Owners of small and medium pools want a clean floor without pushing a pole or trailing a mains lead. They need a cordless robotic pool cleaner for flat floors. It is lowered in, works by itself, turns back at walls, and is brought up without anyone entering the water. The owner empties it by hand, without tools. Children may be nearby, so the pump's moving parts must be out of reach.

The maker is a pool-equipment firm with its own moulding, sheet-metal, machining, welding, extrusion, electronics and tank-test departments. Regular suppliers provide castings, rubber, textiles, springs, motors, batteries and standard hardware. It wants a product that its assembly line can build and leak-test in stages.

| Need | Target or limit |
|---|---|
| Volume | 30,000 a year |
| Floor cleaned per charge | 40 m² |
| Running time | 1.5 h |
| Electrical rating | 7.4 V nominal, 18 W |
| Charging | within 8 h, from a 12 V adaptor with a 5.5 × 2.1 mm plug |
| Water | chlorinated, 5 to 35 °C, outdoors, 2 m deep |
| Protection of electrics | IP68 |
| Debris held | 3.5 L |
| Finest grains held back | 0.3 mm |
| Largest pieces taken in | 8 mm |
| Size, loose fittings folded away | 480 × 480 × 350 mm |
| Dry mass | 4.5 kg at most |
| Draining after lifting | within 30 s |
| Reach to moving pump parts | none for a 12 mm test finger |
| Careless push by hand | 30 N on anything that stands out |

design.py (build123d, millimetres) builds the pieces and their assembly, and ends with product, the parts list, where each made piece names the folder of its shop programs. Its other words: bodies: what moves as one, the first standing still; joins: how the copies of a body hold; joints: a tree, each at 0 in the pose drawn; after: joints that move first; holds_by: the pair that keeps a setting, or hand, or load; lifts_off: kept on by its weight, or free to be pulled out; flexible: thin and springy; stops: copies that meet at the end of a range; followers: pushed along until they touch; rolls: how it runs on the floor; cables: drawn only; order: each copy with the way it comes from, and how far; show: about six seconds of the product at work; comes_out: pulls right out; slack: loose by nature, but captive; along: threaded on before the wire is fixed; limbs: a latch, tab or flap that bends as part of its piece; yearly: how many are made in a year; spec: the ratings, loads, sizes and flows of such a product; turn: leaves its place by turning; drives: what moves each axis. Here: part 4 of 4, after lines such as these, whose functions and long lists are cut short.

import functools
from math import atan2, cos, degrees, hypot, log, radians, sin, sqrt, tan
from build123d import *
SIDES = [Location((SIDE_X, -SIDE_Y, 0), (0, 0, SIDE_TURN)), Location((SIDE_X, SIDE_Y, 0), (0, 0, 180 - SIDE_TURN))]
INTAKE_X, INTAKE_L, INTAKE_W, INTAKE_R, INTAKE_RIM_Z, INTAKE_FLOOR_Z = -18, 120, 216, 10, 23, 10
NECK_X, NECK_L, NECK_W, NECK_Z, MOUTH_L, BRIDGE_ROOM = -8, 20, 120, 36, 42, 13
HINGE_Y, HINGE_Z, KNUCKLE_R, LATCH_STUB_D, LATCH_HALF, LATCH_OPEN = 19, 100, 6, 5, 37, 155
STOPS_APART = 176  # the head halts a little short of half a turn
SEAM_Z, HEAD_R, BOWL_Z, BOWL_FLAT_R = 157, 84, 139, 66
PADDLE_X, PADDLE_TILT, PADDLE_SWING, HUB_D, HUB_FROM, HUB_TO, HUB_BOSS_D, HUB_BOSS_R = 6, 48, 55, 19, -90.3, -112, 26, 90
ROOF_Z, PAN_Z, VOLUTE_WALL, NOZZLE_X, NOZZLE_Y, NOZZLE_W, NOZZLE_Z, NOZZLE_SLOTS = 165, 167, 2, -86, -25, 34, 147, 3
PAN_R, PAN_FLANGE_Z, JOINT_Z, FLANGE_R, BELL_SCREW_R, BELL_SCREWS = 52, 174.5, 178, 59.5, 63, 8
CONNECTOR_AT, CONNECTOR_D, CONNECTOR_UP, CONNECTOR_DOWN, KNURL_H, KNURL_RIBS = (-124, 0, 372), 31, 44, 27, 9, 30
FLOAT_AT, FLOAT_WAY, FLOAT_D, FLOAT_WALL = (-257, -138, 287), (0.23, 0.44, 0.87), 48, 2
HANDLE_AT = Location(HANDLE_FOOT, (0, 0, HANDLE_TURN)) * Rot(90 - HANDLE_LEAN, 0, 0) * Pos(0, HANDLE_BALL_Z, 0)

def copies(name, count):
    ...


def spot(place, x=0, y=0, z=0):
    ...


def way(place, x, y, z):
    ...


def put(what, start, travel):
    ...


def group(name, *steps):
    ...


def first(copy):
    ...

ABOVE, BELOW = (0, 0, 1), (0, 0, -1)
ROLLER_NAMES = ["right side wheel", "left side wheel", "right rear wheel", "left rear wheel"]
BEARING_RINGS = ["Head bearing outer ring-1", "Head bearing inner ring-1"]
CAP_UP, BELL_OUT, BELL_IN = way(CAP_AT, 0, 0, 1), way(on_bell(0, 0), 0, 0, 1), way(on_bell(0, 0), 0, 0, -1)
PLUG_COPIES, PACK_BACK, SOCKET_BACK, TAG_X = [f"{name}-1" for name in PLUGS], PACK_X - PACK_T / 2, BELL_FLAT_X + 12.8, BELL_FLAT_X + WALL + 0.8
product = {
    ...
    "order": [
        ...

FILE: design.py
        group("pump", first("Motor pan-1"), put("Desiccant-1", ABOVE, 20), put("@motor", ABOVE, 45), put("Motor mount-1", ABOVE, 65),
              put(copies("Mount screw", 3), ABOVE, 90), put("Battery pack-1", ABOVE, 80), put("Pack pad-1", ABOVE, 10),
              group("board", first("Control board-1"), put(PLUG_COPIES, ABOVE, 10)),
              put("@board", ABOVE, 20), put(copies("Board screw", 4), ABOVE, 20), put("Housing O-ring-1", ABOVE, 90),
              group("bell", first("Dry housing bell-1"), put("Charging socket-1", BELL_OUT, 30), put(copies("Water electrode", 2), BELL_OUT, 25),
                    *[{"put": names, "path": [[12 * v for v in BELL_IN], [0, 0, -60]]} for names in (["Socket nut-1"], copies("Solder tag", 2), copies("Electrode nut", 2))]),
              put("@bell", ABOVE, 90), put(copies("Bell screw", BELL_SCREWS), ABOVE, 100),
              put("Impeller clip-1", (-1, 0, 0), 10), put("Pump chamber-1", BELOW, 30), put(copies("Chamber screw", 2), BELOW, 40), put("Impeller-1", BELOW, 30), put("Impeller nut-1", BELOW, 20)),
        group("hood", first("Cap-1"), put("Light window-1", CAP_UP, 60), put("Switch slider-1", ABOVE, 20), put("Friction pad-1", BELOW, 100),
              group("carrier", first("Magnet carrier-1"), put("Magnet-1", ABOVE, 45)),
              put("@carrier", BELOW, 100), put("Slider screw-1", BELOW, 110), put("Shell-1", [-v for v in CAP_UP], 60)),
        group("paddle", first("Paddle-1"), put("Paddle axle-1", (0, 1, 0), 25)),
        group("head", first("Bowl-1"), put("@pump", ABOVE, 45), put(copies("Pan screw", 3), ABOVE, 110), put("@paddle", ABOVE, 140), put("@hood", ABOVE, 130),
              put(copies("Head screw", 4), BELOW, 50), put("Socket plug-1", BELL_OUT, 45)),
        group("spoiler", first("Spoiler-1"), put("Wing-1", ABOVE, 30)),
        group("top", first("Cover-1"), put(BEARING_RINGS, BELOW, 80), put("Swivel ring-1", BELOW, 80), put(copies("Collar screw", 4), BELOW, 90), put(copies("Stop", 2), ABOVE, 35),
              put("Fin plate-1", ABOVE, 40), put("@spoiler", ABOVE, 40), put(copies("Cover screw", 8), BELOW, 80),
              put("@head", ABOVE, 80), put("Retainer-1", BELOW, 80), put(copies("Retainer screw", 4), BELOW, 90)),
        group("intake", first("Intake plate-1"), put(["Brush strip-1", "Brush bristles-1"], BELOW, 20), put("Intake flap-1", ABOVE, 10), put(copies("Flap washer", 2), ABOVE, 10), put(copies("Flap screw", 2), ABOVE, 15)),
        group("front wheel", first("Front wheel half-1"), put("Front wheel half-2", (0, 1, 0), 15)),
        group("steering", first("Steering fork-1"), put("@front wheel", BELOW, 40), put("Front wheel pin-1", (0, 1, 0), 40)),
        *[group(name, first(f"Small wheel fork-{k + 1}"), put(f"Small wheel-{k + 1}", BELOW, 25), put(f"Small wheel pin-{k + 1}", (0, 1, 0), 15)) for k, name in enumerate(ROLLER_NAMES)],
        group("filter", first("Filter frame-1"), put("Filter mesh-1", BELOW, 70), put(copies("Vent mesh", 2), BELOW, 10)),
        first("Tray-1"), put(copies("Ballast", 4), ABOVE, 60), put(copies("Ballast lid", 4), ABOVE, 50), put(copies("Sump mesh", 2), ABOVE, 65),
        put(copies("Drain flap", 3), BELOW, 50), put(copies("Sump flap", 2), BELOW, 20),
        *[put(f"@{name}", BELOW, 40) for name in ROLLER_NAMES], put(copies("Fork screw", 4), ABOVE, 45),
        put("@steering", BELOW, 65), put("Steering lever-1", ABOVE, 15), put("Steering screw-1", ABOVE, 20),
        *[put(f"Catch block-{k + 1}", way(side, 0, -1, 0), 40) for k, side in enumerate(SIDES)],
        *[{"put": [f"Catch screw-{2 * k + 1}", f"Catch screw-{2 * k + 2}"], "path": [way(side, 0, 25, 0), [0, 0, 40]]} for k, side in enumerate(SIDES)],
        put("@intake", ABOVE, 75), put(copies("Intake screw", 4), ABOVE, 60), put("@filter", ABOVE, 20), put("@top", ABOVE, 80),

        *[{**put(f"Latch-{k + 1}", ABOVE, 60), "turn": {"at": spot(side, 0, HINGE_Y, HINGE_Z), "axis": way(side, -1, 0, 0), "angle": 70}} for k, side in enumerate(SIDES)],
        put(copies("Hinge cap", 2), ABOVE, 40),
        # The bridle is knotted into the shell before the hood goes on, and the cord behind its ferrule before the connector is shut
        group("connector", first("Connector top-1"), put("Connector ring-1", BELOW, 10), put("Cord ferrule-1", BELOW, 50),
              {**put("Connector bottom-1", BELOW, 15), "turn": {"at": CONNECTOR_AT, "axis": BELOW, "angle": 90}}), put("@connector", ABOVE, 30),
        group("float", first("Float half-1"), put("Float half-2", [-v for v in FLOAT_WAY], 10)), put("@float", ABOVE, 50),
        group("handle", first("Handle-1"), put("Spool-1", way(HANDLE_AT, 0, 0, -1), 10)), put("@handle", ABOVE, 50),
    ],
    "show": [
        {"move": {"roll": 260, "impeller": 1440, "intake flap": 50}, "seconds": 2, "steady": True},
        {"move": {"paddle": PADDLE_SWING, "impeller": 2160}, "seconds": 0.7},
        {"move": {"head": 70, "paddle": 0, "impeller": 2880}, "seconds": 0.9},  # the swing lays the paddle back for the next stop
        {"move": {"head": STOPS_APART, "impeller": 3600}, "seconds": 0.8},
        {"move": {"roll": 0, "impeller": 5040}, "seconds": 2, "steady": True},
    ],
    "spec": {
        "grams": 3300,
        "volts": 7.4, "watts": 18, "run_hours": 1.5, "ip": 68, "depth_m": 2, "use": "wet, outdoor", "celsius": [5, 35],
        # The bore is that of one slot of the finger guards; all water has passed the 250 micron mesh by then.
        "flows": [{"of": "water", "bar": 0.05, "in": [NECK_X + 12, 0, INTAKE_FLOOR_Z + 4], "out": [NOZZLE_X + 10, NOZZLE_Y, SEAM_Z], "open": {"intake flap": 65}, "bore": 8}],
    },
}
